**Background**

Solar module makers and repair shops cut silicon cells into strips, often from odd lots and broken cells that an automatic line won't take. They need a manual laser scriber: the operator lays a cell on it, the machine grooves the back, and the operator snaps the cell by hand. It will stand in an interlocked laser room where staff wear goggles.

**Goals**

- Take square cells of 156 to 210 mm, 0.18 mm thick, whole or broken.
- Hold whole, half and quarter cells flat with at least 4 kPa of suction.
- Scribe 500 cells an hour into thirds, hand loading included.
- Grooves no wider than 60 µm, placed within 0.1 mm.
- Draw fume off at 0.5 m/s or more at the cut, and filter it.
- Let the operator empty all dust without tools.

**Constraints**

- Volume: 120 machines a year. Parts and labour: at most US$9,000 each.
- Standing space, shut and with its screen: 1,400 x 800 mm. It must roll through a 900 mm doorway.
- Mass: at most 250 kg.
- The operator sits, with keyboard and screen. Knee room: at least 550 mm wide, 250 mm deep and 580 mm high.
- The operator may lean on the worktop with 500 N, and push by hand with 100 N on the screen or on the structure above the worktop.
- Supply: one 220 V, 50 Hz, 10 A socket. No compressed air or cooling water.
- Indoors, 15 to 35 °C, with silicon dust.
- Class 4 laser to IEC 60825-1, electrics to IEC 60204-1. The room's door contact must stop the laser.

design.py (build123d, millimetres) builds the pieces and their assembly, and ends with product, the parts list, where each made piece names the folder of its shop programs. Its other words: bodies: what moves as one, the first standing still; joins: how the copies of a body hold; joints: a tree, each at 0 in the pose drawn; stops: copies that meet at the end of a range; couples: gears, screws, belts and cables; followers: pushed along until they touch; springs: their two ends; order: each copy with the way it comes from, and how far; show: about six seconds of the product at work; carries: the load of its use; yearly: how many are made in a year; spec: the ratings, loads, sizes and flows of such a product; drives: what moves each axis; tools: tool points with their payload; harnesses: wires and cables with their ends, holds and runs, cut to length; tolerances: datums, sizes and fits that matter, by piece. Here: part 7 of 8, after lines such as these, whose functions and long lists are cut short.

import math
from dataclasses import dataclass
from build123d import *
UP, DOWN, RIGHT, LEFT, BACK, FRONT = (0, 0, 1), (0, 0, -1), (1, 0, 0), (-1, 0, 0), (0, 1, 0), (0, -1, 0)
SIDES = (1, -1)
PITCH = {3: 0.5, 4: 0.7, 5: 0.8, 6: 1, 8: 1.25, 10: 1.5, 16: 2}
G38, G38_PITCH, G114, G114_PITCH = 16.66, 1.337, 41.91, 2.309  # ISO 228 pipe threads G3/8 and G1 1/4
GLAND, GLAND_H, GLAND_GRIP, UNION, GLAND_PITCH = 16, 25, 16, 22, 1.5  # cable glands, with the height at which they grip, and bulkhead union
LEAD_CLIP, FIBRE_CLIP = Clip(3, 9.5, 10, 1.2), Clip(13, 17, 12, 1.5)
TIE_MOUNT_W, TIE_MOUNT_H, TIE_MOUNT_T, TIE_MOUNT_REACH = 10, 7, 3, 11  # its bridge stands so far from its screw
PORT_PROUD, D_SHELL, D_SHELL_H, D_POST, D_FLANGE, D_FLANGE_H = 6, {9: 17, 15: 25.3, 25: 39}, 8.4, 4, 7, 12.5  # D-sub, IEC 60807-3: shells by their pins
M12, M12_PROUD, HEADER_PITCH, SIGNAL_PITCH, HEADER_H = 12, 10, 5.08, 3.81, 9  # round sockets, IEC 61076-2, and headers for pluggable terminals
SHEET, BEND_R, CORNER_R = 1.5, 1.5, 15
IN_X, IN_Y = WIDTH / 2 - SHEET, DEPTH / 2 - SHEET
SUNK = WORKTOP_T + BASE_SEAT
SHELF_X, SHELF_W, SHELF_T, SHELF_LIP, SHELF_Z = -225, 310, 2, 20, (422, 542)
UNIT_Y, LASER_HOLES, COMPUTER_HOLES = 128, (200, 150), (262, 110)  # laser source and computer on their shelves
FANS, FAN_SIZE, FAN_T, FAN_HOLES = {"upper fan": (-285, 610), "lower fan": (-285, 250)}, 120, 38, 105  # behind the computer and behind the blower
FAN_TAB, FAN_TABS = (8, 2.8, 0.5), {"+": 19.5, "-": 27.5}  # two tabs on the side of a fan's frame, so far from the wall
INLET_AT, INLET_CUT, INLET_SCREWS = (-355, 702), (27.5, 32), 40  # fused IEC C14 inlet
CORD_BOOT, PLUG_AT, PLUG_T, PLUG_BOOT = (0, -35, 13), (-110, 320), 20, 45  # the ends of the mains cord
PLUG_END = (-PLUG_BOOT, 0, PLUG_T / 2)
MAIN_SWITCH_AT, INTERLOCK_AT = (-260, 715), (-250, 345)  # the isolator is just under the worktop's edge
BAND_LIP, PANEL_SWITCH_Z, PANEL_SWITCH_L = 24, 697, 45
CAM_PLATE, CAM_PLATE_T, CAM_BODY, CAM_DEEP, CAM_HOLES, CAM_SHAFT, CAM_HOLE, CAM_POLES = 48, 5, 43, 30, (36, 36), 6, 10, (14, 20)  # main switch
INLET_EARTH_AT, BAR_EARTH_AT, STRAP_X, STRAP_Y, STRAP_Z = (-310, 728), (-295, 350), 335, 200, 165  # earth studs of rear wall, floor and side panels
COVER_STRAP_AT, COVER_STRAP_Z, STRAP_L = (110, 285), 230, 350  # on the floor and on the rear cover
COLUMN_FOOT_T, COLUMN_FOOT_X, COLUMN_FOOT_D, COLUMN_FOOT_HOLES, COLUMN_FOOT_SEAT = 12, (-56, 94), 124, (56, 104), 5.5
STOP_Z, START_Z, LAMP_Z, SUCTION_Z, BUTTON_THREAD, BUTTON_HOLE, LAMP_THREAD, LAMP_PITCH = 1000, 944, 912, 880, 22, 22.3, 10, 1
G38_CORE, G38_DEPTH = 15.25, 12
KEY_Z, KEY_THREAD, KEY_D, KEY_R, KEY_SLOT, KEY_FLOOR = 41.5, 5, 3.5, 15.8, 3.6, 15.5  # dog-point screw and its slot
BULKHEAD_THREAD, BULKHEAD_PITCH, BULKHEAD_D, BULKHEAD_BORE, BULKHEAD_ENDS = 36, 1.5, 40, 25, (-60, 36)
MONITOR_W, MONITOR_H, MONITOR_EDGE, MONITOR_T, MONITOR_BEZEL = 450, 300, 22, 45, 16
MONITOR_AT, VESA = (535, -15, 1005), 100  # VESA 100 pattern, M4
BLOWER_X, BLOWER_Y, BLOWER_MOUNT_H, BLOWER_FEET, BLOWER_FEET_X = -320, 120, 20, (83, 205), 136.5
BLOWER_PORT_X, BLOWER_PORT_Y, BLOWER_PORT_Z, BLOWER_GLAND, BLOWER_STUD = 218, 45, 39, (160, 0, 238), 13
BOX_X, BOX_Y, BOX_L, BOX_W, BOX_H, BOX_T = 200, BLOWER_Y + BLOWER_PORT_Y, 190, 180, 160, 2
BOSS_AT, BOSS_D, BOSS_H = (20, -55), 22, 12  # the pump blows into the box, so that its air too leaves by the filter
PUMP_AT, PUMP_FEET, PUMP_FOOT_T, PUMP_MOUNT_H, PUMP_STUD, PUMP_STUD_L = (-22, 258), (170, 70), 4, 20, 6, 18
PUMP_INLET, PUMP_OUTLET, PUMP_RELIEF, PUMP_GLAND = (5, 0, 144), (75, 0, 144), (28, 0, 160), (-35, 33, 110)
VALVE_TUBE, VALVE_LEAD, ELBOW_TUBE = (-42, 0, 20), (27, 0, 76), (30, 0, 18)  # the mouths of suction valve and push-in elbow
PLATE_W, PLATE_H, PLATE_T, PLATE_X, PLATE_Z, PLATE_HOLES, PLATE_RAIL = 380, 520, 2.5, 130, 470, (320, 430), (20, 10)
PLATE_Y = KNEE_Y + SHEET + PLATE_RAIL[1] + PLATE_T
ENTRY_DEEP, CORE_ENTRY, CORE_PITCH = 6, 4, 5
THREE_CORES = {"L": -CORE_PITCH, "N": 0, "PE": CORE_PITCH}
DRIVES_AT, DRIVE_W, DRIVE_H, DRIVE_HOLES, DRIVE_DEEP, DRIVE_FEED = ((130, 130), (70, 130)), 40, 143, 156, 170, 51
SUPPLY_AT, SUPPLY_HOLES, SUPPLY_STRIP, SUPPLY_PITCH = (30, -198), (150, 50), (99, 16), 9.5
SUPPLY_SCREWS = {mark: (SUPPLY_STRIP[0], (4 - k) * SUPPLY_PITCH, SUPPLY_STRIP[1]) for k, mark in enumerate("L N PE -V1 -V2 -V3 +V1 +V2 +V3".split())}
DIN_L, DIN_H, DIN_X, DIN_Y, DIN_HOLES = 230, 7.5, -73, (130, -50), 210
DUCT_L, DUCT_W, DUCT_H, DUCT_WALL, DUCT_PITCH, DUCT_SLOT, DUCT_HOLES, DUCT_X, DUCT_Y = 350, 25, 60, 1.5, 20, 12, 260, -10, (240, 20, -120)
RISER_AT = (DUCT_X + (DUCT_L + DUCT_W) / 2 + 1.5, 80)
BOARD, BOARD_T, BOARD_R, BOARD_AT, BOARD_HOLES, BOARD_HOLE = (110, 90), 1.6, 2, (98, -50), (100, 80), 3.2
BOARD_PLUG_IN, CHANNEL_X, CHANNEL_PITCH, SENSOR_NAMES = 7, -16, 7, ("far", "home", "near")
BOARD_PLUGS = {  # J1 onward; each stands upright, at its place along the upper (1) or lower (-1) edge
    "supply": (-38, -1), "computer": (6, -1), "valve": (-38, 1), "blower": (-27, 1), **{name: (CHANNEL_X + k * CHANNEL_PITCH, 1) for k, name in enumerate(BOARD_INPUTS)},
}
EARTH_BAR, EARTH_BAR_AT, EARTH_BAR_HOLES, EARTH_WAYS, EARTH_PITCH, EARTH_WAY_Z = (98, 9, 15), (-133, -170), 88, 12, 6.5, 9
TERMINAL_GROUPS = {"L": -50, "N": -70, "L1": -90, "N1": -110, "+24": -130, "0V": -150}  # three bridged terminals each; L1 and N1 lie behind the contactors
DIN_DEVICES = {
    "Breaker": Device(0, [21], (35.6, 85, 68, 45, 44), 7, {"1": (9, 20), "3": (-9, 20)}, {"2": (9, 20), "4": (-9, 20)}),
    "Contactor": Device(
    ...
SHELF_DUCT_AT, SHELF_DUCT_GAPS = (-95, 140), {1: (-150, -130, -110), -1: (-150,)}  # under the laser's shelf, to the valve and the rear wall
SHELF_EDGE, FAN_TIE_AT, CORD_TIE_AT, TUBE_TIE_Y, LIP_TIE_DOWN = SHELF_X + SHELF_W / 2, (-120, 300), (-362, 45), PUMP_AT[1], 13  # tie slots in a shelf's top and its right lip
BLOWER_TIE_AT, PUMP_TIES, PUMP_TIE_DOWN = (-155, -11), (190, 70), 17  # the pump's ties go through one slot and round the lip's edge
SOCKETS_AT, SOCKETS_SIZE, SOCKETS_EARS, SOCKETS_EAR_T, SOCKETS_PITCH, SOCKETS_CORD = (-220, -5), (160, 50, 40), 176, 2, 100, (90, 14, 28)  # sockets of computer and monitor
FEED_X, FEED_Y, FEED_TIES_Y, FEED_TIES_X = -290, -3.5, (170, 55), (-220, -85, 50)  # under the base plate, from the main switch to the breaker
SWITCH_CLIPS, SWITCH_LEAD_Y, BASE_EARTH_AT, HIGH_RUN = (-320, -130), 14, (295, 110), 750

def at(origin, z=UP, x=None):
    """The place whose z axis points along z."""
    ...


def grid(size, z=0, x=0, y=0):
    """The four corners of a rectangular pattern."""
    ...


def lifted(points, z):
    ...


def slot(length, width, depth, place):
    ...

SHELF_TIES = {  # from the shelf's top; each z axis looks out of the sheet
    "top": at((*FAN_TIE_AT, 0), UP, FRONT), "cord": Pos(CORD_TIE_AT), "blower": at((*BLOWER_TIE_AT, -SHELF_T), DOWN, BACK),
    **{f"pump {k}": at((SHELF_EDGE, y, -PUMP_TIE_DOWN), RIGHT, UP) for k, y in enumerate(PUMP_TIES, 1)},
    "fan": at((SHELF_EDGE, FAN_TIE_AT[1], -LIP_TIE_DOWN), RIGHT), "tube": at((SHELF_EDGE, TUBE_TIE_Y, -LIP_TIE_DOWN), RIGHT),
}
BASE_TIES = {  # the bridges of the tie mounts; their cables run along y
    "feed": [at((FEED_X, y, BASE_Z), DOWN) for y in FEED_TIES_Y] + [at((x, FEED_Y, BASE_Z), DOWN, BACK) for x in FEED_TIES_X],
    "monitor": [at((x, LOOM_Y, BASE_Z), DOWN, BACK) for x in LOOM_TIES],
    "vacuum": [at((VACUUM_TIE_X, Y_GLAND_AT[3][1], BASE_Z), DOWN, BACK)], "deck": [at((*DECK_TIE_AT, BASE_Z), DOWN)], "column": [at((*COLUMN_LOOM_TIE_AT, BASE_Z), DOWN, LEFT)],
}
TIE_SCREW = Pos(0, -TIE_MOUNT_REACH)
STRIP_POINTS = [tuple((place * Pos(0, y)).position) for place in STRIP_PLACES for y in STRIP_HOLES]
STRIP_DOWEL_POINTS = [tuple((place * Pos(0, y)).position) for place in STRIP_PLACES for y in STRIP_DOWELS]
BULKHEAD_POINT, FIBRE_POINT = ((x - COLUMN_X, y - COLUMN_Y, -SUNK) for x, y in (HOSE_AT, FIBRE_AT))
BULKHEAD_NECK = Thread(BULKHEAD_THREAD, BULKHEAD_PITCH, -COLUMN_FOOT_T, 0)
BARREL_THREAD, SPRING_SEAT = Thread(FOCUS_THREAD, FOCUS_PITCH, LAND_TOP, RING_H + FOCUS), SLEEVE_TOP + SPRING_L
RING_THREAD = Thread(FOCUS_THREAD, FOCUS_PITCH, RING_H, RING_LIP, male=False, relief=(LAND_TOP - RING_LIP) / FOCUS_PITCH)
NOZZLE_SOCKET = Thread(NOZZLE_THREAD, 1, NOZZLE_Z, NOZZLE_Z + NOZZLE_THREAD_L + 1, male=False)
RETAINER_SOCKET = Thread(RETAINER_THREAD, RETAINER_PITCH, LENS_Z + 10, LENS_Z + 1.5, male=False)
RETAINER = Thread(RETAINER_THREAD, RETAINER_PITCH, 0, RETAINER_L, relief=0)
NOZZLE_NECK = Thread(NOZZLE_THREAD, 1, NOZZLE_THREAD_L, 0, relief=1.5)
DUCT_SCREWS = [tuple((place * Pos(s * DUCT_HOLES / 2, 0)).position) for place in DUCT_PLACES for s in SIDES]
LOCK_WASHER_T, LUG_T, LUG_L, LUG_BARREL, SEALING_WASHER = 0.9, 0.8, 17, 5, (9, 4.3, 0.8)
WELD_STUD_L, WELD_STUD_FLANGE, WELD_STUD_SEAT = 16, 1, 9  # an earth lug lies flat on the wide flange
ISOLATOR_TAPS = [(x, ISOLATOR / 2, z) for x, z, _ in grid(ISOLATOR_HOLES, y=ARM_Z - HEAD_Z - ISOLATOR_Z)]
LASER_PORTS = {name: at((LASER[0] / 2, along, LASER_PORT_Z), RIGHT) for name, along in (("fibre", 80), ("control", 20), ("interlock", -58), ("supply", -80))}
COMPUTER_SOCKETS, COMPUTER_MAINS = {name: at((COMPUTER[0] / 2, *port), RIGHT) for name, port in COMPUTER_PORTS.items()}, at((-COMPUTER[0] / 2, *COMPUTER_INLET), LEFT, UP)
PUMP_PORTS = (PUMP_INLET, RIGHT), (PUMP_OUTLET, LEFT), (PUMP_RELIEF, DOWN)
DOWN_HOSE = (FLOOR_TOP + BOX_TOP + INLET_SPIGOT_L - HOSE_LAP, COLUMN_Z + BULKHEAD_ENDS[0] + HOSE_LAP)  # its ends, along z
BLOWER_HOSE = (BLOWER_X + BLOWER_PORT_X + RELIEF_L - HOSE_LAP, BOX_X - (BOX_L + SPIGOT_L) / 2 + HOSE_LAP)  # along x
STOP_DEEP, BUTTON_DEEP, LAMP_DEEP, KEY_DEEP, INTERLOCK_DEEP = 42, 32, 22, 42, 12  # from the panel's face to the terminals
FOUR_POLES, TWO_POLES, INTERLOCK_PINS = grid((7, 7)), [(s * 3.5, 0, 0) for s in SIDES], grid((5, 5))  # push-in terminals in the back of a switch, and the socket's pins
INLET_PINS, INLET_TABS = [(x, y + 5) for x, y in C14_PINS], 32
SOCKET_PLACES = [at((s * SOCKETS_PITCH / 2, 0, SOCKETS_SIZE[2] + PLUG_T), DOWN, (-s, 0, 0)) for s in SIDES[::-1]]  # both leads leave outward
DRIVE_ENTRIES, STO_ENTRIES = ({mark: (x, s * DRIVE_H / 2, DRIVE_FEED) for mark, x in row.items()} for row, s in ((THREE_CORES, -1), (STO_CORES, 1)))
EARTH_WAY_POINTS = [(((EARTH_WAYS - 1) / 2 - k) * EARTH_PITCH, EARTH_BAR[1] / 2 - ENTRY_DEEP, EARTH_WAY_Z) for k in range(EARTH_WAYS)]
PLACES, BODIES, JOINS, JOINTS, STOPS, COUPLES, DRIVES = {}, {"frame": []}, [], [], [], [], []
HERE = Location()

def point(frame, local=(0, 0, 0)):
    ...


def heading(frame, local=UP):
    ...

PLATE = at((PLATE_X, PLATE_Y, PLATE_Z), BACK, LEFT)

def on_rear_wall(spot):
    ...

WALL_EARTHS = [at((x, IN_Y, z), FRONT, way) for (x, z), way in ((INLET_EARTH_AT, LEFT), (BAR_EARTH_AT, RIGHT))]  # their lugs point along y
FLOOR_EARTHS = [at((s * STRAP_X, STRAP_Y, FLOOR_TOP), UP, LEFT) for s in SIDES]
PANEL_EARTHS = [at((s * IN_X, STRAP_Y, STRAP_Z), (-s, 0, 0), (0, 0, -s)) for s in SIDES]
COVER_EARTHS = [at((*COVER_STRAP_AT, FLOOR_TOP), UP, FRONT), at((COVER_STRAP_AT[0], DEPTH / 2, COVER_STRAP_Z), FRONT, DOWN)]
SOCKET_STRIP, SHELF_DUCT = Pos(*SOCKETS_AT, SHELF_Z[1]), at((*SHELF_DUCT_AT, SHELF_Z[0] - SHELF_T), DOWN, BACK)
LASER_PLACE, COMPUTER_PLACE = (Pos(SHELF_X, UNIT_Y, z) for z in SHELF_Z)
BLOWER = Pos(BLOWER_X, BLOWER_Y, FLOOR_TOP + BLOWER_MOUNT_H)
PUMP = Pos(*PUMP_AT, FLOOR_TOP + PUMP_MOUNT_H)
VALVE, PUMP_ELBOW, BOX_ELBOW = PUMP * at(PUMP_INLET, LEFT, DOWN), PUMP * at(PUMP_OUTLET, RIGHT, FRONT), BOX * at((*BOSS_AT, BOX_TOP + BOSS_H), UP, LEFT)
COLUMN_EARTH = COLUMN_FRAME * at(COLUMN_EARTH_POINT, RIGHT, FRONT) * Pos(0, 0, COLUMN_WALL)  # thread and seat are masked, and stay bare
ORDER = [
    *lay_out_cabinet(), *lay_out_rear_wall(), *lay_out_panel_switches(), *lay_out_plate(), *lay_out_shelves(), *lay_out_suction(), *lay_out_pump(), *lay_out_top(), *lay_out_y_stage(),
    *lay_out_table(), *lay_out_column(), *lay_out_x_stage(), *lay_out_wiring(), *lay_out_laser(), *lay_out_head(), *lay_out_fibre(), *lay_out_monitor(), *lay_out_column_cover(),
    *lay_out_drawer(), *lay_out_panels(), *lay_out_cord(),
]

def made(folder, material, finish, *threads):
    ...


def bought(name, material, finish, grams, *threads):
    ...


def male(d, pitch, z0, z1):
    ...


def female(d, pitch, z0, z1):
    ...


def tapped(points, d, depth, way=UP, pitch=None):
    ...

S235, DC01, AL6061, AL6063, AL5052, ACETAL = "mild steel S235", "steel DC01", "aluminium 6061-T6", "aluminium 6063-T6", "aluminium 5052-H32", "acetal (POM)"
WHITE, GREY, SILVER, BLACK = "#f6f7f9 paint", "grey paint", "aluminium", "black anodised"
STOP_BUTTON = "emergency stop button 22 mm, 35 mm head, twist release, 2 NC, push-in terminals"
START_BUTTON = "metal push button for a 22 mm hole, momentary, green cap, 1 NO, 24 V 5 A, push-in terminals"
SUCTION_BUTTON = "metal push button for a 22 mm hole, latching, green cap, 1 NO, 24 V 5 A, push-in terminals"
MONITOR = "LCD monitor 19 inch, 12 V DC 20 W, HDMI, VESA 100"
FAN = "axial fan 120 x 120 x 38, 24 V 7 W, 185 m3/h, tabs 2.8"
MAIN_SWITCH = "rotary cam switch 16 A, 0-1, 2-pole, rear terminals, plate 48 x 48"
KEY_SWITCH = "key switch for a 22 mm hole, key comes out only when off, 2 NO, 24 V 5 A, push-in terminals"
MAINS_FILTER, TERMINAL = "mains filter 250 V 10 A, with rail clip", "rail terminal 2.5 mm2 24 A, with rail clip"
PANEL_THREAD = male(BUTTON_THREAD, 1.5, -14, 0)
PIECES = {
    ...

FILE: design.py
    "Tube bulkhead": bought("push-in bulkhead union M22 x 1.5, 12 mm tube", "brass", "nickel", 60, male(UNION, GLAND_PITCH, -20, 0)),
    "Stop thumb screw": bought("thumb screw M3 x 8, head 12", "steel", "blackened steel", 6, male(3, 0.5, -8, 0)),
    "Table screw": {"bought": "ISO10642 M5x12"},
    "Sealing washer": {"bought": "NYLON M4"},
    "Glass clip screw": {"bought": "ISO7380 M3x6", "finish": "stainless steel"},
    "Stop strip screw": {"bought": "ISO7380 M3x8", "finish": "stainless steel"},
    # Column and monitor
    "Column": made("column", AL6061, SILVER),
    "Column foot": made("column_foot", AL6061, SILVER, *tapped([BULKHEAD_POINT], BULKHEAD_THREAD, COLUMN_FOOT_T + SUNK, UP, BULKHEAD_PITCH)),
    "Column cap": made("column_cap", AL5052, SILVER),
    "Column cover": made("column_cover", AL5052, SILVER),
    "Hose bulkhead": made("hose_bulkhead", ACETAL, "black plastic", BULKHEAD_NECK.listed),
    "Bracket plate": made("bracket_plate", S235, GREY),
    "Bracket arm": made("bracket_arm", S235, GREY),
    "Bracket stub": made("bracket_stub", S235, GREY),
    "Monitor plate": made("monitor_plate", S235, GREY),
    "Emergency stop body": bought(STOP_BUTTON, "PA6", "light grey plastic", 42, PANEL_THREAD),
    "Emergency stop head": bought(STOP_BUTTON, "PA6", "#b0121e plastic", 9),
    "Start button body": bought(START_BUTTON, "stainless steel 304", "stainless steel", 28, PANEL_THREAD),
    "Start button cap": bought(START_BUTTON, "PC", "#12703c plastic", 3),
    "Suction button body": bought(SUCTION_BUTTON, "stainless steel 304", "stainless steel", 28, PANEL_THREAD),
    "Suction button cap": bought(SUCTION_BUTTON, "PC", "#3c5a1e plastic", 3),
    "Switch nut": bought("panel nut M22 x 1.5", "brass", "nickel", 5, female(BUTTON_THREAD, 1.5, 0, 4)),
    "Emission lamp": bought("panel indicator lamp 10 mm, two separate LED circuits, 24 V DC, yellow, with 2 m leads", "PC", "#d2c850 plastic", 8, male(LAMP_THREAD, LAMP_PITCH, -12, 0)),
    "Cable bush": bought("slit rubber cable bush for a 24 mm hole", "rubber EPDM", "black rubber", 3),
    "Arm plug": bought("ribbed end plug for tube 50 x 30 x 2, with a cable opening 19 x 30", "LDPE", "black plastic", 10),
    "Cable gland": {"bought": "GLAND M16"},
    "Lead gland": bought("cable gland M16 x 1.5 with a reducing insert for 2 to 6", "PA6", "black plastic", 8, male(GLAND, GLAND_PITCH, -8, 0)),
    "Monitor": bought(MONITOR, "ABS", "black plastic", 1500, *tapped(grid((VESA, VESA), -MONITOR_T), 4, 9)),
    "Monitor screen": bought(MONITOR, "glass", "#16181c plastic", 1300),
    "Column screw": {"bought": "ISO4762 M6x20"},
    "Bracket screw": {"bought": "ISO7380 M5x14"},
    "Monitor screw": {"bought": "ISO7380 M4x10"},
    # Head and fume pipe
    "Head mount": made("head_mount", AL6061, BLACK),
    "Lens barrel": made("lens_barrel", AL6061, BLACK, BARREL_THREAD.listed),
    "Focus ring": made("focus_ring", AL6061, BLACK, RING_THREAD.listed),
    "Lens sleeve": made("lens_sleeve", "brass C360", "nickel", NOZZLE_SOCKET.listed, RETAINER_SOCKET.listed),
    "Lens retainer": made("lens_retainer", AL6061, BLACK, RETAINER.listed),
    "Nozzle": made("nozzle", AL6061, SILVER, NOZZLE_NECK.listed),
    "Focus spring": made("focus_spring", "stainless steel 304", "stainless steel"),
    "Pipe clamp": made("pipe_clamp", AL6061, SILVER),
    "Fume pipe": made("fume_pipe", AL6061, "grey anodised"),
    "Laser output head": bought("isolated collimator of the fibre laser, 7 mm beam", "aluminium", "#303030 paint", 700, *tapped(ISOLATOR_TAPS, 4, 9, FRONT)),
    "Focusing lens": bought("singlet lens 20 mm, plano-convex, f 80 mm, fused silica, coated for 1064 nm", "glass", "clear", 2),
    "Protective window": bought("window 15 x 2, fused silica, coated for 1064 nm", "glass", "clear", 0.8),
    "Fume elbow": bought("elbow 90 degrees with socket for 32 tube", "aluminium", "aluminium", 70),
    "Hose cuff": bought("plug-in cuff for 32 mm fume hose, 28 mm bore", "rubber EPDM", "black rubber", 16),
    "Window O-ring": {"bought": "ORING 11x2"},
    "Key screw": bought("set screw with dog point ISO 4028 M5 x 10, with locking patch", "stainless steel 304", "blackened steel", 1, male(KEY_THREAD, PITCH[KEY_THREAD], -7.5, 0)),
    "Focus lock screw": bought("socket set screw M3 x 5, nylon pad", "steel", "blackened steel", 0.2, male(3, 0.5, -4.25, 0)),
    "Barrel set screw": {"bought": "ISO4026 M4x10"},
    "Head mount screw": {"bought": "ISO4762 M5x20"},
    "Pinch screw": {"bought": "ISO4762 M4x16"},
    # Blower, dust box and vacuum pump
    "Dust box floor": made("dust_box_floor", DC01, GREY),
    "Dust box shell": made("dust_box_shell", DC01, GREY),
    "Dust box baffle": made("dust_box_baffle", DC01, GREY),
    "Dust box back": made("dust_box_back", DC01, GREY),
    "Dust box rim": made("dust_box_rim", S235, GREY),
    "Dust box lid": made("dust_box_lid", S235, GREY),
    "Outlet spigot": made("outlet_spigot", S235, GREY),
    "Exhaust stub": made("outlet_spigot", S235, WHITE),
    "Inlet spigot": made("inlet_spigot", S235, GREY),
    "Exhaust boss": made("exhaust_boss", S235, GREY, female(G38, G38_PITCH, -BOX_T, BOSS_H)),
    "Dust box gasket": made("dust_box_gasket", "foam", "black rubber"),  # closed-cell EPDM
    "Blower": bought("side channel blower 220 V 0.4 kW, 80 m3/h, 120 mbar, G1 1/4, with cord", "aluminium and steel", "grey paint", 10000, *tapped([(BLOWER_PORT_X, s * BLOWER_PORT_Y, BLOWER_PORT_Z) for s in SIDES], G114, 18, LEFT, G114_PITCH)),
    "Blower mount": bought("rubber buffer mount 30 x 20 M8, stud and tapped hole", "rubber NR and steel", "black rubber", 40, male(8, 1.25, -BLOWER_STUD, 0), female(8, 1.25, BLOWER_MOUNT_H - 8, BLOWER_MOUNT_H)),
    "Relief valve": bought("vacuum relief valve for side channel blowers, set to 100 mbar, on a tee G1 1/4 with 32 mm tail", "aluminium", "aluminium", 450, male(G114, G114_PITCH, -16, 0)),
    "Down hose": bought(f"suction hose 32 x 38, {DOWN_HOSE[1] - DOWN_HOSE[0]:.0f} long", "rubber EPDM", "black rubber", 200),
    "Blower hose": bought(f"suction hose 32 x 38, {BLOWER_HOSE[1] - BLOWER_HOSE[0]:.0f} long", "rubber EPDM", "black rubber", 55),
    "Hose clamp": bought("worm-drive hose clamp DIN 3017, 25 to 40, band 9", "stainless steel 304", "stainless steel", 20),
    "Silencer": bought("in-line blower silencer G1 1/4, 32 mm tail", "steel", "black paint", 350, male(G114, G114_PITCH, -16, 0)),
    "Exhaust elbow": bought("moulded hose elbow 90 degrees, 32 x 38", "rubber EPDM", "black rubber", 40),
    "Filter cartridge": bought("filter cartridge 100 x 130, polyester with PTFE membrane, class H13, 0.4 m2, push-on rubber neck 32", "polyester and rubber", "white plastic", 260),
    "Vacuum pump": bought(
        "oil-free rocking-piston vacuum pump 220 V 0.18 kW, 80 l/min, G3/8, with thermal cut-out and cord", "aluminium and steel", "grey paint", 4500,
        *[tapped([port], G38, G38_DEPTH, way, G38_PITCH)[0] for port, way in PUMP_PORTS],
    ),
    "Pump mount": bought(
        "rubber buffer mount 20 x 20 M6, two studs 18 mm", "rubber NR and steel", "black rubber", 22,
        male(PUMP_STUD, PITCH[PUMP_STUD], -PUMP_STUD_L, 0), male(PUMP_STUD, PITCH[PUMP_STUD], PUMP_MOUNT_H, PUMP_MOUNT_H + PUMP_STUD_L),
    ),
    "Pump nut": {"bought": "ISO7040 M6"},
    "Pump relief valve": bought("vacuum relief valve G3/8 with inlet filter, set to 90 mbar, 100 l/min", "brass", "brass", 80, male(G38, G38_PITCH, -9, 0)),
    "Suction valve": bought("direct-acting vacuum solenoid valve 3/2, G3/8, 24 V 8 W, with 1 m leads", "aluminium", "black paint", 380, male(G38, G38_PITCH, -10, 0)),
    "Blower mount nut": {"bought": "ISO7040 M8"},
    "Blower screw": {"bought": "ISO4762 M8x12"},
    "Dust box screw": {"bought": "ISO7380 M6x12"},
    "Dust box nut": {"bought": "ISO4032 M6"},
    # Laser source, computer and electrics
    "Electrical plate": made("electrical_plate", "galvanised steel DX51D", "zinc steel"),
    "Interface board": made("interface_board", "FR4", "green plastic"),
    "Tie bracket": made("tie_bracket", "galvanised steel DX51D", "zinc steel"),
    "Laser source": bought("pulsed fibre laser source, 30 W at 1064 nm, air cooled, 24 V 200 W, with interlock input", "aluminium", "aluminium", 7500, *tapped(grid(LASER_HOLES), 4, 8)),
    "Computer": bought("industrial computer with motion and laser card, 220 V 60 W", "aluminium", "dark grey paint", 3200),
    "Keyboard": bought("wireless keyboard", "ABS", "black plastic", 500),
    "Mouse": bought("wireless mouse", "ABS", "black plastic", 85),
    "Servo drive": bought("servo drive 0.4 kW, 230 V, 2.8 A, 40 x 168 x 170, with safe torque off and dynamic braking", "PC-ABS V0", "dark grey plastic", 1000),

    "Laser supply": bought("enclosed power supply 24 V 350 W, 14.6 A, 215 x 115 x 30", "aluminium", "aluminium", 760, *tapped(grid(SUPPLY_HOLES), 4, 4.5)),
    "Wiring duct": bought("slotted wiring duct 25 x 60, 350 long, one finger broken out", "PVC", "grey plastic", 70),
    "Riser duct": bought("slotted wiring duct 25 x 60, 350 long, seven fingers broken out", "PVC", "grey plastic", 66),
    "Shelf duct": bought("slotted wiring duct 25 x 60, 350 long, four fingers broken out", "PVC", "grey plastic", 64),
    "Duct cover": bought("clip cover for wiring duct 25", "PVC", "grey plastic", 25),
    "Panel switch": bought("inductive interlock switch M8 x 1, 45 long, 2 mm, 24 V, with 2 m lead", "brass", "nickel", 15, male(8, 1, 0, PANEL_SWITCH_L)),
    "Panel switch nut": {"bought": "ISO4035 M8x1"},
    "Earth nut": {"bought": "ISO4032 M4"},
    "Earth lug": bought("crimp ring terminal M4 for 1.5 to 2.5 mm2", "tinned copper", "nickel", 1),
    "Lock washer": bought("spring lock washer M4", "spring steel", "zinc steel", 0.2),
    "DIN rail": bought("top-hat rail 35 x 7.5, 230 long", "zinc steel", "zinc steel", 75),
    "Breaker": bought("circuit breaker 2-pole C10 230 V, with rail clip", "PA6 V0", "light grey plastic", 220),
    "Contactor": bought("contactor 3-pole 9 A, 1 NC mirror contact, coil 24 V DC, with rail clip", "PA6 V0", "dark grey plastic", 230),
    "Safety relay": bought("safety relay 24 V, two channels, monitored reset and feedback loop, PL e, with rail clip", "PA6 V0", "yellow plastic", 330),
    "Control supply": bought("rail power supply 24 V 5 A 120 W, with rail clip", "PA6 V0", "light grey plastic", 600),
    "Control fuse": bought("fuse terminal, 24 V 2.5 A slow, with rail clip", "PA6 V0", "dark grey plastic", 15),
    "Lamp fuse": bought("two-level fuse terminal, 24 V 0.5 A, with rail clip", "PA6 V0", "dark grey plastic", 20),
    "Blower breaker": bought("motor-protective circuit breaker 1-pole K3 230 V, with rail clip", "PA6 V0", "light grey plastic", 120),
    "Blower relay": bought("interface relay 24 V 16 A, with rail clip", "PA6 V0", "orange plastic", 70),
    "Mains filter": bought(MAINS_FILTER, "PA6 V0", "light grey plastic", 275),
    "Filter line": bought(MAINS_FILTER, "copper", "copper", 3),
    "Terminal": bought(TERMINAL, "PA6 V0", "grey plastic", 6),
    "Terminal bar": bought(TERMINAL, "copper", "copper", 2),
    "Terminal bridge": bought("plug-in bridge for three rail terminals, pitch 5.2, 24 A", "copper", "copper", 2),
    "End stop": bought("end stop and partition for 35 mm rail, with rail clip", "PA6 V0", "dark grey plastic", 6),
    "Earth bar": bought(f"earth bar, {EARTH_WAYS} ways to 6 mm2", "brass", "brass", 105),
    "Socket strip": bought("socket strip GB 1002, two outlets, 250 V 10 A, with cord", "PC-ABS V0", "light grey plastic", 150),
    "Mains inlet": bought("IEC mains inlet socket C14, 220 V 10 A, fused", "PA6 V0", "black plastic", 20),
    "Inlet boot": bought("insulating boot for a panel appliance coupler 27 x 32", "rubber EPDM", "black rubber", 8),
    "Boot tie": bought("cable tie 3.6 x 150", "PA6", "black plastic", 1),
    "Cord connector": bought("angled C13 connector of the mains cord, 250 V 10 A", "PVC", "black plastic", 30),
    "Mains plug": bought("mains plug GB 1002, three pins, 250 V 10 A", "PVC", "black plastic", 45),
    "Monitor adapter": bought("plug-in power supply GB 1002, 220 V to 12 V DC 3 A", "PC-ABS V0", "black plastic", 140),
    "Main switch": bought(MAIN_SWITCH, "PA6 V0", "black plastic", 46, *tapped(grid(CAM_HOLES, -SHEET), 4, 12, DOWN)),
    "Main switch contact": bought(MAIN_SWITCH, "brass", "brass", 2),
    "Main switch plate": bought(MAIN_SWITCH, "ABS", "yellow plastic", 9),
    "Main switch knob": bought(MAIN_SWITCH, "PA6", "red plastic", 8),
    "Key switch": bought(KEY_SWITCH, "zinc", "nickel", 50, PANEL_THREAD),
    "Key barrel": bought(KEY_SWITCH, "brass", "nickel", 25),
    "Interlock socket": bought("round panel connector for a 16 mm hole, 4 pins, 24 V 5 A", "zinc", "nickel", 10, male(16, 1, -INTERLOCK_DEEP, 0)),
    "Socket nut": bought("panel nut M16 x 1", "brass", "nickel", 3, female(16, 1, 0, 3)),
    "Fan frame": bought(FAN, "PBT-GF30", "black plastic", 200),
    "Fan rotor": bought(FAN, "PBT-GF30", "black plastic", 90),
    "Fan guard": bought("stamped finger guard 120 x 120 x 1, gaps 5", "zinc steel", "zinc steel", 60),
    "Standoff": {"bought": "STANDOFF M3x10"},
    "Inlet screw": {"bought": "ISO7380 M3x8"},
    "Inlet nut": {"bought": "ISO4032 M3"},
    "Fan screw": {"bought": "ISO4762 M4x50"},
    "Fan nut": {"bought": "ISO10511 M4"},
    "Rail and drive screw": {"bought": "ISO7380 M4x8"},
    "Supply screw": {"bought": "ISO7380 M4x6"},
    "Board screw": {"bought": "ISO7380 M3x8"},
    "Plate screw": {"bought": "ISO7380 M5x10"},
    "Shelf screw": {"bought": "ISO7380 M4x8"},
    "Shelf nut": {"bought": "ISO4032 M4"},
    "Main switch screw": {"bought": "ISO7380 M4x16"},
    "Earth bar screw": {"bought": "ISO4762 M4x20"},
    "Earth screw": {"bought": "ISO4762 M4x10"},
    "Column earth screw": {"bought": "ISO7380 M4x12", "finish": "stainless steel"},
}


# ---------------------------------------------------------------- Wiring: ends, holds and ducts

RISER_X, (TOP_DUCT, MIDDLE_DUCT, LOW_DUCT) = PLATE_X - RISER_AT[0], (PLATE_Z + y for y in DUCT_Y)
LEVEL_DUCTS = {TOP_DUCT: "Wiring duct-1", MIDDLE_DUCT: "Wiring duct-2", LOW_DUCT: "Wiring duct-3"}
SHELF_LANE_Z, FERRULE_ROOM = SHELF_Z[0] - SHELF_LIP - 12, 22  # a wire runs so far out of its clamp before it turns


def nearest(piece, frame):
    """The name of the piece's copy at this place."""
    spots = [(where.position - frame.position).length for where in PLACES[piece]]
    return f"{piece}-{spots.index(min(spots)) + 1}"


def port(on, by, frame, **words):
    """An end whose plug or lead comes out along the frame's z."""
    return {"on": on, "by": by, "at": point(frame), "out": heading(frame), "row": heading(frame, RIGHT), **words}


def poles(on, by, frame, way, pins, **words):
    """An end whose wires go each to its own terminal."""
    middle = sum(map(Vector, pins.values()), Vector()) / len(pins)
    return port(on, by, frame * at(middle, way), pins={mark: point(frame, p) for mark, p in pins.items()}, **words)


def lug(stud, piece="Weld stud", seat=WELD_STUD_FLANGE):
    return port(nearest(piece, stud), "ring M4", stud * at((0, LUG_L, seat + LUG_BARREL / 2), BACK, UP), drawn=nearest("Earth lug", stud))


def on_board(name, **words):
    return {"board": "Interface board-1", "ref": f"J{list(BOARD_PLUGS).index(name) + 1}", "keyed": "a marker sleeve with the header's name, and the lead's length", **words}


def held(piece, frame, eye, along):
    return {"by": nearest(piece, frame), "at": point(frame, eye), "along": heading(frame, along)}


def gland(frame, piece="Cable gland"):
    return held(piece, frame, (0, 0, GLAND_GRIP), UP)


def clips(name, frames, piece="Lead clip", clip=LEAD_CLIP):
    return {f"{name} clip {k}": held(piece, frame, clip.eye, RIGHT) for k, frame in enumerate(frames, 1)}


def tied(on, frame, d, high=0):
    """A bundle of this diameter runs along the frame's y."""
    return {"tie": on, "at": point(frame, (0, 0, high + d / 2)), "along": heading(frame, BACK)}


def on_mount(mount, d, aside=0):
    return tied(nearest("Tie mount", mount), mount * Pos(aside, TIE_MOUNT_REACH), d, TIE_MOUNT_H)


def base_ties(name, d):
    return {f"{name} tie {k}": on_mount(tie * TIE_SCREW, d) for k, tie in enumerate(BASE_TIES[name], 1)}


def shelf_tie(shelf, name, d):
    return tied(f"Shelf-{shelf}", Pos(0, 0, SHELF_Z[shelf - 1]) * SHELF_TIES[name], d)


def plate_clamps():
    """The copy, mouth and way out of every clamp. The contactors are K1 and K2; the terminals of a group count 1 to 3 on top and 4 to 6 underneath."""
    clamps = {}
    for piece, device in DIN_DEVICES.items():
        for k, x in enumerate(device.spots):
            for mark, (u, v, w) in device.entries.items():
                name = (list(TERMINAL_GROUPS)[k // 3], str(k % 3 + (1 if v > 0 else 4))) if piece == "Terminal" else (f"K{k + 1}" if piece == "Contactor" else piece, mark)
                clamps[name] = f"{piece}-{k + 1}", point(PLATE * Pos(x, DIN_Y[device.rail], DIN_H), (u, v + math.copysign(ENTRY_DEEP, v), w)), UP if v > 0 else DOWN
    for k, axis in enumerate("YX"):
        for mark, mouth in (DRIVE_ENTRIES | STO_ENTRIES).items():
            clamps[f"{axis} drive", mark] = f"Servo drive-{k + 1}", point(PLATE * Pos(DRIVES_AT[k]), mouth), UP if mouth[1] > 0 else DOWN
    for k, floor in enumerate(EARTH_WAY_POINTS, 1):
        clamps["Earth bar", str(k)] = "Earth bar-1", point(PLATE * Pos(EARTH_BAR_AT) * Pos(0, ENTRY_DEEP), floor), UP
    return clamps


CLAMPS = plate_clamps()


def duct_slot(x):
    """The middle of the nearest slot of the level ducts."""
    first = PLATE_X - DUCT_X
    return first + round((x - first) / DUCT_PITCH) * DUCT_PITCH


def in_slot(x):
    """Wires pass a slot side by side, in the order of their terminals."""
    return duct_slot(x) + (x - duct_slot(x)) / 4


@dataclass(frozen=True)
class Lane:
    """Where a harness lies in the ducts: so far from the plate, and from a duct's middle."""

    deep: float
    aside: float = 0

    @property
    def y(self):
        return PLATE_Y + self.deep

    def level(self, duct, x):
        return x, self.y, duct + self.aside

    def upright(self, z):
        return RISER_X + self.aside, self.y, z

    def corner(self, duct):
        return self.upright(duct + self.aside)

    def shelf(self, y):
        return SHELF_DUCT_AT[0] + self.aside, y, SHELF_LANE_Z

    def from_clamps(self, end):
        """Through a slot of the nearest duct, and in that to the lane."""
        x, y, z = end["at"]
        duct = min(LEVEL_DUCTS, key=lambda duct: abs(duct - z))
        slot, lane = (in_slot(x), y, duct + math.copysign(min(DUCT_W / 2, abs(z - duct) - FERRULE_ROOM), z - duct)), self.level(duct, duct_slot(x))
        return [slot, lane] if round(math.dist(slot, lane)) > DUCT_SLOT / 2 else [lane]

    def from_board(self, name):
        along, edge = BOARD_PLUGS[name]
        x, _, z = point(PLATE * Pos(BOARD_AT), (along, edge * (BOARD[1] / 2 - BOARD_PLUG_IN)))
        return [(in_slot(x), self.y, z), self.level(MIDDLE_DUCT if edge > 0 else LOW_DUCT, duct_slot(x))]

    def trunks(self, ways):
        """The places at which these ways meet the lane, duct by duct."""
        taps = {spot for way in ways for spot in (way[0], way[-1]) if isinstance(spot, tuple)}
        rows = {name: sorted({self.corner(duct), *[p for p in taps if p == self.level(duct, p[0])]}) for duct, name in LEVEL_DUCTS.items()}
        rows["Shelf duct-1"] = sorted(p for p in taps if p == self.shelf(p[1]))
        rows["Riser duct-1"] = sorted({*map(self.corner, LEVEL_DUCTS), *[p for p in taps if p == self.upright(p[2])]})
        return rows


def dressed(ways, lane, covers, named):
    """The breakouts and runs of ways that branch like a tree, and that the ducts join. A run takes the cover of the first of its ends and holds that has one."""
    strips = {end["at"]: label for label, end in named.items() if end.get("by") == "strip"}
    rows, links = lane.trunks([*ways, *zip(strips)]) if lane else {}, {}
    for way in (*rows.values(), *ways):
        for a, b in zip(way, way[1:]):
            if b not in links.setdefault(a, []):
                links[a].append(b)
                links.setdefault(b, []).append(a)
    while idle := next((spot for spot in links if spot not in named | strips and len(links[spot]) < 2), None):  # no wire lies in this stretch of duct
        for other in links.pop(idle):
            links[other].remove(idle)
    forks = {spot: f"branch {k}" for k, spot in enumerate([spot for spot in links if spot not in named and len(links[spot]) > 2], 1)}
    holds = {name: {"at": list(spot), "along": heading(HERE, next(Vector(p) - Vector(spot) for p in links[spot] if p not in named).normalized())} for spot, name in forks.items()}
    stretches, knots = [], [spot for spot in links if len(links[spot]) != 2 or spot in named | strips]
    for start in knots:
        for step in links[start]:
            via = [start, step]
            while via[-1] not in knots:
                via += [spot for spot in links[via[-1]] if spot != via[-2]]
            if via[::-1] not in stretches:
                stretches.append(via)
    runs = []
    for via in stretches:
        spots = [tuple(p) for spot in via if (p := named[spot].get("at") if spot in named else spot)]
        legs = {(a, b): math.dist(a, b) for a, b in zip(spots, spots[1:])}
        words = [("in", duct) for duct, row in rows.items() if sum(legs[a, b] for a, b in legs if a in row and b in row) > sum(legs.values()) / 2]
        words += [("cover", covers[spot]) for spot in via[::-1] if spot in covers]
        runs.append({"via": [(forks | strips).get(spot, spot) for spot in via], "dressed": True, **dict(words)})
    return holds, runs


def harness(name, after, ends=(), holds=(), runs=(), ways=(), lane=None, covers=(), wires=(), cables=()):
    """Runs hang free at their cut lengths; ways are dressed by hand. A wire that names a clamp of the plate gets its ferrule, and its way into the nearest duct."""
    ends, ways, blocks = dict(ends), list(ways), {}

    def ferrules(device, marks):
        (copy, _, out), label = CLAMPS[device, marks[0]], " ".join([device, *marks])
        if label not in ends:
            ends[label] = poles(copy, "ferrule", HERE, out, {mark: CLAMPS[device, mark][1] for mark in marks})
            ways.append([label, *lane.from_clamps(ends[label])])
        return label

    def block_of(device, mark):
        """Neighbours that face the same slot share a branch."""
        copy, (x, y, _), out = CLAMPS[device, mark]
        return blocks.setdefault((copy, out, duct_slot(x), y), [])

    clamped = {pin: clamp for wire in wires for pin in wire[1:3] if (clamp := tuple(pin.split("."))) in CLAMPS}
    for device, mark in clamped.values():
        block_of(device, mark).append(mark)
    pins = {pin: f"{ferrules(device, block_of(device, mark))}.{mark}" for pin, (device, mark) in clamped.items()}
    wires = [[net, pins.get(a, a), pins.get(b, b), *rest] for net, a, b, *rest in wires]
    cables = [c if c["to"] in ends else {**c, "to": ferrules(c["to"], [core[2] for core in c["cores"]])} for c in cables]
    breakouts, laid = dressed(ways, lane, covers, ends | dict(holds))
    parts = {"name": name, "after": after, "ends": ends, "holds": dict(holds) | breakouts, "runs": [*runs, *laid], "wires": wires, "cables": cables}
    return {key: part for key, part in parts.items() if part}


def cable(kind, d, start, end, *cores, **words):
    return {"kind": kind, "d": d, "from": start, "to": end, **({"cores": list(map(list, cores))} if cores else {}), **words}


def route(start, axes, *values):
    """The corners of a way that leaves an end or a hold, and runs along each of the axes in turn, as far as its value."""
    corner, corners, values = list(start["at"]), [], iter(values)
    for leg in axes.split():
        for axis in leg:
            corner["xyz".index(axis)] = next(values)
        corners.append(tuple(corner))
    return corners


# ---------------------------------------------------------------- Wiring: mains and earth

LIVE, SWITCHED, NEUTRAL, EARTH, STRAP = "1.5 mm2 brown", "1.5 mm2 black", "1.5 mm2 blue", "1.5 mm2 green-yellow", "2.5 mm2 flex green-yellow"
AMPS = {"control": 0.6, "sockets": 0.4, "Y": 0.5, "X": 1, "laser": 1.7, "pump": 0.9, "blower": 1.9}  # from the mains
MAINS_A, SWITCHED_A = round(sum(AMPS.values()), 1), round(sum(AMPS.values()) - AMPS["control"] - AMPS["sockets"], 1)
CORD_D, FEED_D, CORE_OUT, CABLE_OUT = 6.3, 6.9, 30, 50  # single cores and cables run so far out of a port before they turn

# Mains lies deep in the ducts, 24 V in the middle, and signals under the covers
MAINS_LANE, EARTH_LANE, BLOWER_LANE, SOCKETS_LANE, PUMP_LANE = Lane(11), Lane(EARTH_WAY_Z, -6.5), Lane(20, -4), Lane(20, 4), Lane(27)
CONTROL_LANE, BOARD_LANE = Lane(36), Lane(39, -4)
CABINET_LANE, COLUMN_LANE, SENSOR_LANES, OUTER_LANE = Lane(45, 4), Lane(46, -5), {"X": Lane(54, 7), "Y": Lane(54)}, Lane(54, -6)
LAST_ON_PLATE, FIELD = f"Rail and drive screw-{len(PLACES['Rail and drive screw'])}", nearest("Earth nut", COLUMN_EARTH)  # the plate is wired on the bench, the rest before the ducts are shut


def supply_forks(*marks):
    return poles("Laser supply-1", "fork M4", PLATE * Pos(SUPPLY_AT), RIGHT, {mark: SUPPLY_SCREWS[mark] for mark in marks}) | {"row": heading(PLATE)}


def pair(nets, start, end, amps, kinds=(LIVE, NEUTRAL)):
    """A wire and its return; start and end each give both pins."""
    return [(net, a, b, kind, amps) for net, a, b, kind in zip(nets.split(), start.split(", "), end.split(", "), kinds)]


def plate_loom(name, lane, marks, wires):
    """Its wires to the laser's supply go on down from the upright duct's end."""
    supply = supply_forks(*marks)
    return harness(name, LAST_ON_PLATE, {"supply": supply}, ways=[["supply", lane.upright(supply["at"][2]), lane.corner(LOW_DUCT)]], lane=lane, wires=wires)


def plate_earth():
    """Each device has a way of its own in the bar, and so has the control supply's 0 V."""
    earthed = ("Mains filter.PE", "supply.PE", "Y drive.PE", "X drive.PE", "Control supply.PE")
    return plate_loom("Plate earth", EARTH_LANE, ["PE"], [*[("PE", f"Earth bar.{way}", pin, EARTH) for way, pin in enumerate(earthed, 2)], ("PE>0V", "Earth bar.7", "Control supply.-b", EARTH)])


def plate_mains():
    switched = SWITCHED, NEUTRAL
    return plate_loom("Plate mains", MAINS_LANE, "LN", [
        *pair("L N", "Breaker.2, Breaker.4", "L.1, N.1", MAINS_A),
        *pair("L N", "L.3, N.3", "Control supply.L, Control supply.N", AMPS["control"]),
        *pair("L N", "L.4, N.4", "Mains filter.L, Mains filter.N", SWITCHED_A),
        *pair("LF NF", "Mains filter.L2, Mains filter.N2", "K1.1, K1.3", SWITCHED_A),
        *pair("LK NK", "K1.2, K1.4", "K2.1, K2.3", SWITCHED_A, switched),
        *pair("L1 N1", "K2.2, K2.4", "L1.1, N1.1", SWITCHED_A, switched),
        *pair("L1 N1", "L1.2, N1.2", "Y drive.L, Y drive.N", AMPS["Y"], switched),
        *pair("L1 N1", "L1.3, N1.3", "X drive.L, X drive.N", AMPS["X"], switched),
        *pair("L1 N1", "L1.4, N1.4", "supply.L, supply.N", AMPS["laser"], switched),
        ("L1", "L1.5", "Blower breaker.1", SWITCHED, AMPS["blower"]), ("L2", "Blower breaker.2", "Blower relay.11", SWITCHED, AMPS["blower"]),
    ])


def mains_cord():
    """1.8 m long; it lies on the floor behind the machine."""
    inlet, plug = on_rear_wall(INLET_AT), Pos(*PLUG_AT)
    ends = {"inlet": port("Mains inlet-1", "C13", inlet * at(CORD_BOOT, FRONT), drawn="Cord connector-1"), "plug": port("Mains plug-2", "mould", plug * at(PLUG_END, LEFT))}
    floor = route(ends["inlet"], "yz yz yz y x y x y", 350, 550, 370, 100, 410, CORD_D / 2, 480, 120, 400, -240, PLUG_AT[1])
    return harness("Mains cord", None, ends, runs=[["inlet", 1740, *floor, "plug"]], cables=[cable("3x1 cable", CORD_D, "plug", "inlet", amps=MAINS_A)])


def switch_poles(*marks):
    entries = dict(zip("2143", grid(CAM_POLES, -SHEET - CAM_DEEP)))
    return poles("Main switch-1", "ferrule", on_rear_wall(MAIN_SWITCH_AT), DOWN, {mark: entries[mark] for mark in marks})


def inlet_wires():
    """These cores are live with the main switch off, and so are sleeved; the boot slides over their receptacles."""
    tabs = poles("Mains inlet-1", "spade 6.3", on_rear_wall(INLET_AT), DOWN, dict(zip(THREE_CORES, lifted(INLET_PINS, -INLET_TABS))), fitted_in_place=True)
    ends = {"inlet": tabs, "switch": switch_poles("1", "3"), "stud": lug(WALL_EARTHS[0])}
    *out, fork = route(tabs, "y x", tabs["at"][1] - CABLE_OUT, INLET_EARTH_AT[0])
    ways = [["inlet", *out, fork], ["switch", *route(ends["switch"], "yz", *fork[1:]), fork], ["stud", *route(ends["stud"], "z", INLET_EARTH_AT[1] - LUG_L - 15), fork]]
    wires = [*pair("LI NI", "inlet.L, inlet.N", "switch.1, switch.3", MAINS_A), ("PE", "inlet.PE", "stud.1", EARTH)]
    return harness("Inlet", "Inlet nut-1", ends, ways=ways, covers={"inlet": "sleeve", "switch": "sleeve"}, wires=wires)


def mains_feed():
    """Under the base plate, and straight down through the top duct."""
    ends = {"switch": switch_poles("2", "4"), "breaker": poles("Breaker-1", "ferrule", HERE, UP, {mark: CLAMPS["Breaker", mark][1] for mark in "13"})}
    ties, x = base_ties("feed", FEED_D), duct_slot(ends["breaker"]["at"][0])
    run = ["switch", 140, "feed tie 1", 116, "feed tie 2", 105, "feed tie 3", 136, "feed tie 4", 136, "feed tie 5", 165, (x, FEED_Y, HIGH_RUN), (x, FEED_Y, TOP_DUCT - DUCT_W / 2), "breaker"]
    feed = cable("2x1.5 cable", FEED_D, "switch", "breaker", ("LS", "2", "1", "brown", MAINS_A), ("NS", "4", "3", "blue", MAINS_A))
    return harness("Mains feed", FIELD, ends, ties, [run], cables=[feed])


def load_cord(name, unit, strip, lane, live, pins, **laid):
    """A unit's own cord keeps its jacket as far as the plate's ducts."""
    cores = [(live[0], "1", "1", "brown", AMPS[name]), (live[1], "2", "2", "blue", AMPS[name]), ("PE", "3", "3", "green-yellow")]
    wires = [(net, f"strip.{k}", pin, f"1 mm2 {colour}", *amps) for (net, k, _, colour, *amps), pin in zip(cores, pins)]
    ends = {name: unit, "strip": {"by": "strip", **strip}}
    return harness(f"{name.capitalize()} cord", FIELD, ends, lane=lane, wires=wires, cables=[cable("3x1 cable", CORD_D, name, "strip", *cores)], **laid)


def motor_cord(name, unit, slack, lane, *connections):
    """The motor shakes on its rubber mounts: its cord hangs free as far as the laser's shelf, and goes from the ties there into the low duct's open end."""
    ties = {f"{tie} tie": shelf_tie(1, tie, CORD_D) for tie in SHELF_TIES if tie.startswith(name)}
    last, hold = list(ties.items())[-1]
    down = route(hold, "y yz", hold["at"][1] - DUCT_PITCH, *lane.corner(LOW_DUCT)[1:]) if name == "pump" else [*route(hold, "x", hold["at"][0] + DUCT_PITCH), lane.level(LOW_DUCT, RISER_X + CORD_D)]
    runs = [[name, slack, list(ties)[0]], *[[a, PUMP_TIES[0] - PUMP_TIES[1], last] for a in list(ties)[:-1]], {"via": [last, *down, "strip"], "dressed": True, "in": LEVEL_DUCTS[LOW_DUCT]}]
    return load_cord(name, unit, {"at": lane.level(LOW_DUCT, PLATE_X + 3 * DUCT_PITCH), "along": RIGHT}, lane, *connections, holds=ties, runs=runs)


def load_cords():
    blower, pump = port("Blower-1", "lead", BLOWER * Pos(BLOWER_GLAND)), port("Vacuum pump-1", "lead", PUMP * Pos(PUMP_GLAND))
    sockets = port("Socket strip-1", "lead", SOCKET_STRIP * at(SOCKETS_CORD, RIGHT))
    strip, way = {"at": SOCKETS_LANE.upright(LOW_DUCT + CABLE_OUT), "along": DOWN}, ["sockets", SOCKETS_LANE.upright(sockets["at"][2])]
    return [
        motor_cord("blower", blower, 180, BLOWER_LANE, ("L3", "N1"), ("Blower relay.14", "N1.5", "Earth bar.12")),
        motor_cord("pump", pump, 225, PUMP_LANE, ("L1", "N1"), ("L1.6", "N1.6", "Earth bar.11")),
        load_cord("sockets", sockets, strip, SOCKETS_LANE, ("L", "N"), ("L.6", "N.6", "Earth bar.10"), ways=[way]),
    ]


def computer_cord():
    ends = {"plug": port("Mains plug-1", "mould", SOCKET_STRIP * SOCKET_PLACES[0] * at(PLUG_END, LEFT)), "computer": port("Computer-1", "C13", COMPUTER_PLACE * COMPUTER_MAINS, exit=FRONT)}
    cord = cable("3x1 cable", CORD_D, "plug", "computer", amps=0.3)
    return harness("Computer cord", FIELD, ends, {"tie": shelf_tie(2, "cord", CORD_D)}, [["plug", 100, "tie", 150, "computer"]], cables=[cord])


def earth_straps():
    """Each is long enough for its panel to be lifted off and set down."""
    straps = []
    for name, on_floor, on_panel in (*zip(("Right panel", "Left panel"), FLOOR_EARTHS, PANEL_EARTHS), ("Rear cover", *COVER_EARTHS)):
        ends = {"floor": lug(on_floor), "panel": lug(on_panel)}
        bight = (Vector(ends["floor"]["at"]) + Vector(ends["panel"]["at"])) / 2 + Vector(ends["floor"]["out"]) * 0.4 * STRAP_L
        straps.append(harness(f"{name} strap", nearest("Earth nut", on_floor), ends, runs=[["floor", STRAP_L, point(HERE, bight), "panel"]], wires=[("PE", "floor.1", "panel.1", STRAP)]))
    return straps


# ---------------------------------------------------------------- Wiring: 24 V and signals

DC, LASER_DC, COIL = ("0.75 mm2 red", "0.75 mm2 black"), ("2.5 mm2 red", "2.5 mm2 black"), ("0.5 mm2 violet", "0.5 mm2 black")
CHANNELS, CONTACT = ("0.5 mm2 white", "0.5 mm2 grey"), ("0.34 mm2 white", "0.34 mm2 black")
CONTROL_A, LASER_A, FAN_A, VALVE_A, COIL_A, SENSOR_A, SIGNAL_A = 1.8, 8.3, 0.3, 0.33, 0.2, 0.02, 0.01
PAIR_D, SWITCH_LEAD_D, TRIO_D, COLUMN_LOOM_D = 5.3, 3.5, 6.2, 11


def plate_control():
    lane, plugs = CONTROL_LANE, ("blower", "ready")
    return harness("Plate control", LAST_ON_PLATE, {name: on_board(name) for name in plugs}, ways=[[name, *lane.from_board(name)] for name in plugs], lane=lane, wires=[
        ("+24S", "Control supply.+", "Control fuse.1", DC[0], CONTROL_A), *pair("+24 0V", "Control fuse.2, Control supply.-", "+24.1, 0V.1", CONTROL_A, DC),
        *pair("+24 0V", "+24.3, 0V.2", "Safety relay.A1, Safety relay.A2", 0.7, DC),
        *pair("K1 0V", "Safety relay.O1, K2.A2b", "K1.A1, K1.A2", COIL_A, COIL),
        ("K2", "Safety relay.O2", "K2.A1", COIL[0], COIL_A), ("0V", "0V.3", "K2.A2", COIL[1], 2 * COIL_A),
        *pair("MIRROR1 MIRROR3", "Safety relay.Y1, Safety relay.Y2", "K1.22, K2.22", SIGNAL_A, CHANNELS), ("MIRROR2", "K1.21", "K2.21", CHANNELS[0], SIGNAL_A),
        *pair("Y_STO1 Y_STO2", "Safety relay.O3, Safety relay.O4", "Y drive.STO1, Y drive.STO2", SIGNAL_A, CHANNELS), ("0V", "Safety relay.M3", "Y drive.COM", COIL[1], 2 * SIGNAL_A),
        *pair("X_STO1 X_STO2", "Safety relay.O5, Safety relay.O6", "X drive.STO1, X drive.STO2", SIGNAL_A, CHANNELS), ("0V", "Safety relay.M4", "X drive.COM", COIL[1], 2 * SIGNAL_A),
        *pair("READY GND", "Safety relay.14, Safety relay.13", "ready.2, ready.1", SIGNAL_A, CONTACT),
        *pair("BLOWER GND", "blower.1, blower.2", "Blower relay.A1, Blower relay.A2", SENSOR_A, COIL),
    ])

def board_supply():
    wires = pair("+24>VIN 0V>GND", "+24.4, 0V.4", "board.1, board.2", 0.5, DC)
    return harness("Board supply", LAST_ON_PLATE, {"board": on_board("supply")}, ways=[["board", *BOARD_LANE.from_board("supply")]], lane=BOARD_LANE, wires=wires)


def laser_socket(name, by):
    return port("Laser source-1", by, LASER_PLACE * LASER_PORTS[name] * Pos(0, 0, PORT_PROUD), after="Laser source-1")


def laser_power():
    """The lamp's fuse is fed in the full section, as nothing but the supply's own limit lies before it."""
    lane, ends = OUTER_LANE, {"supply": supply_forks("-V2", "-V3", "+V1", "+V2"), "laser": laser_socket("supply", "pluggable 5.08 2")}
    level = MIDDLE_DUCT - 2 * DUCT_PITCH
    ways = [
        ["supply", *route(ends["supply"], "x y", lane.upright(0)[0], lane.y), lane.corner(LOW_DUCT)],
        ["laser", *route(ends["laser"], "x yz", RISER_X + DUCT_W, lane.y, level), lane.upright(level)],
    ]
    wires = pair("+24L 0VL", "supply.+V1, supply.-V3", "laser.1, laser.2", LASER_A, LASER_DC) + pair("+24L 0VL", "supply.+V2, supply.-V2", "Lamp fuse.1, Lamp fuse.3", SENSOR_A, LASER_DC)
    return harness("Laser power", LAST_ON_PLATE, ends, ways=ways, lane=lane, covers={"laser": "twisted"}, wires=wires)


def two_channels(name, end, marks):
    """Out and back on each."""
    return [(f"{name}_{mark}", f"{end}.{k + 1}", f"Safety relay.{mark}", CHANNELS[k // 2], SIGNAL_A) for k, mark in enumerate(marks.split())]


def cabinet_loom():
    """Fans, valve, room contact, the laser's interlock, and the earth bar's lead from the rear wall."""
    lane, rear = CABINET_LANE, FAN_TIE_AT[1]
    room = poles("Interlock socket-1", "solder", on_rear_wall(INTERLOCK_AT), DOWN, dict(zip("1243", lifted(INTERLOCK_PINS, -INTERLOCK_DEEP))))
    fans = {
        name: poles(f"Fan frame-{k}", "spade 2.8", at((x, IN_Y, z), FRONT), RIGHT, {pole: (FAN_SIZE / 2 + FAN_TAB[0], 0, off) for pole, off in FAN_TABS.items()})
        for k, (name, (x, z)) in enumerate(FANS.items(), 1)
    }
    ends = {**fans, "room": room, "stud": lug(WALL_EARTHS[1]), "coil": port("Suction valve-1", "lead", VALVE * Pos(VALVE_LEAD))}
    ends |= {"valve": on_board("valve"), "laser": laser_socket("interlock", f"pluggable {SIGNAL_PITCH} 4")}
    holds = {"shelf tie": shelf_tie(2, "top", PAIR_D), "upper lip": shelf_tie(2, "fan", PAIR_D), "lower lip": shelf_tie(1, "fan", PAIR_D)}
    fork, lip_x, level = (FANS["lower fan"][0] + FAN_SIZE, rear, SHELF_LANE_Z), holds["lower lip"]["at"][0], MIDDLE_DUCT - 3 * DUCT_PITCH

    def into_duct(slot, x):
        """From the left, by the slots from the rear one on."""
        y = rear - slot * DUCT_PITCH
        return [(x, y, SHELF_LANE_Z), (SHELF_DUCT_AT[0] - DUCT_W / 2, y, SHELF_LANE_Z), lane.shelf(y)]

    ways = [
        into_duct(0, fork[0]),
        ["upper fan", *route(fans["upper fan"], "x z", fork[0], holds["shelf tie"]["at"][2]), "shelf tie", (lip_x, rear, SHELF_Z[1] + 6), "upper lip"],
        ["upper lip", "lower lip", (lip_x, rear, SHELF_LANE_Z), lane.shelf(rear)],
        ["lower fan", *route(fans["lower fan"], "x z", fork[0] - 15, fork[2] - 15), fork],
        ["stud", *route(ends["stud"], "z xy", SHELF_LANE_Z, BAR_EARTH_AT[0] + CORE_OUT, rear), fork],
        ["room", *route(room, "y", rear - DUCT_PITCH), *into_duct(1, fork[0])],
        ["coil", *route(ends["coil"], "x", fork[0] + CORE_OUT), *into_duct(2, fork[0] + CORE_OUT)],
        [lane.shelf(lane.y + CORE_OUT), (SHELF_EDGE - 12, lane.y, SHELF_LANE_Z), lane.upright(SHELF_LANE_Z)],
        ["laser", *route(ends["laser"], "x yz", RISER_X + CORE_OUT, lane.y, level), lane.upright(level)],
        ["valve", *lane.from_board("valve")],
    ]
    wires = [
        *pair("+24 0V", "+24.5, 0V.5", "upper fan.+, upper fan.-", FAN_A, DC), *pair("+24 0V", "+24.6, 0V.6", "lower fan.+, lower fan.-", FAN_A, DC),
        *pair("VALVE GND", "coil.1, coil.2", "valve.1, valve.2", VALVE_A, COIL), ("PE", "stud.1", "Earth bar.1", STRAP),
        *two_channels("ROOM", "room", "S51 S52 S61 S62"), *two_channels("LASER", "laser", "23 24 33 34"),
    ]
    return harness("Cabinet", FIELD, ends, holds, ways=ways, lane=lane, covers=dict.fromkeys([*fans, *holds, "room", "coil", "laser"], "sleeve"), wires=wires)


def three_wire(start, end, nets, pins):
    return cable("3x0.14 cable", LEAD_CLIP.d, start, end, *[(net, str(k), pin, colour, SENSOR_A) for k, (net, pin, colour) in enumerate(zip(nets, pins, ("brown", "blue", "black")), 1)])
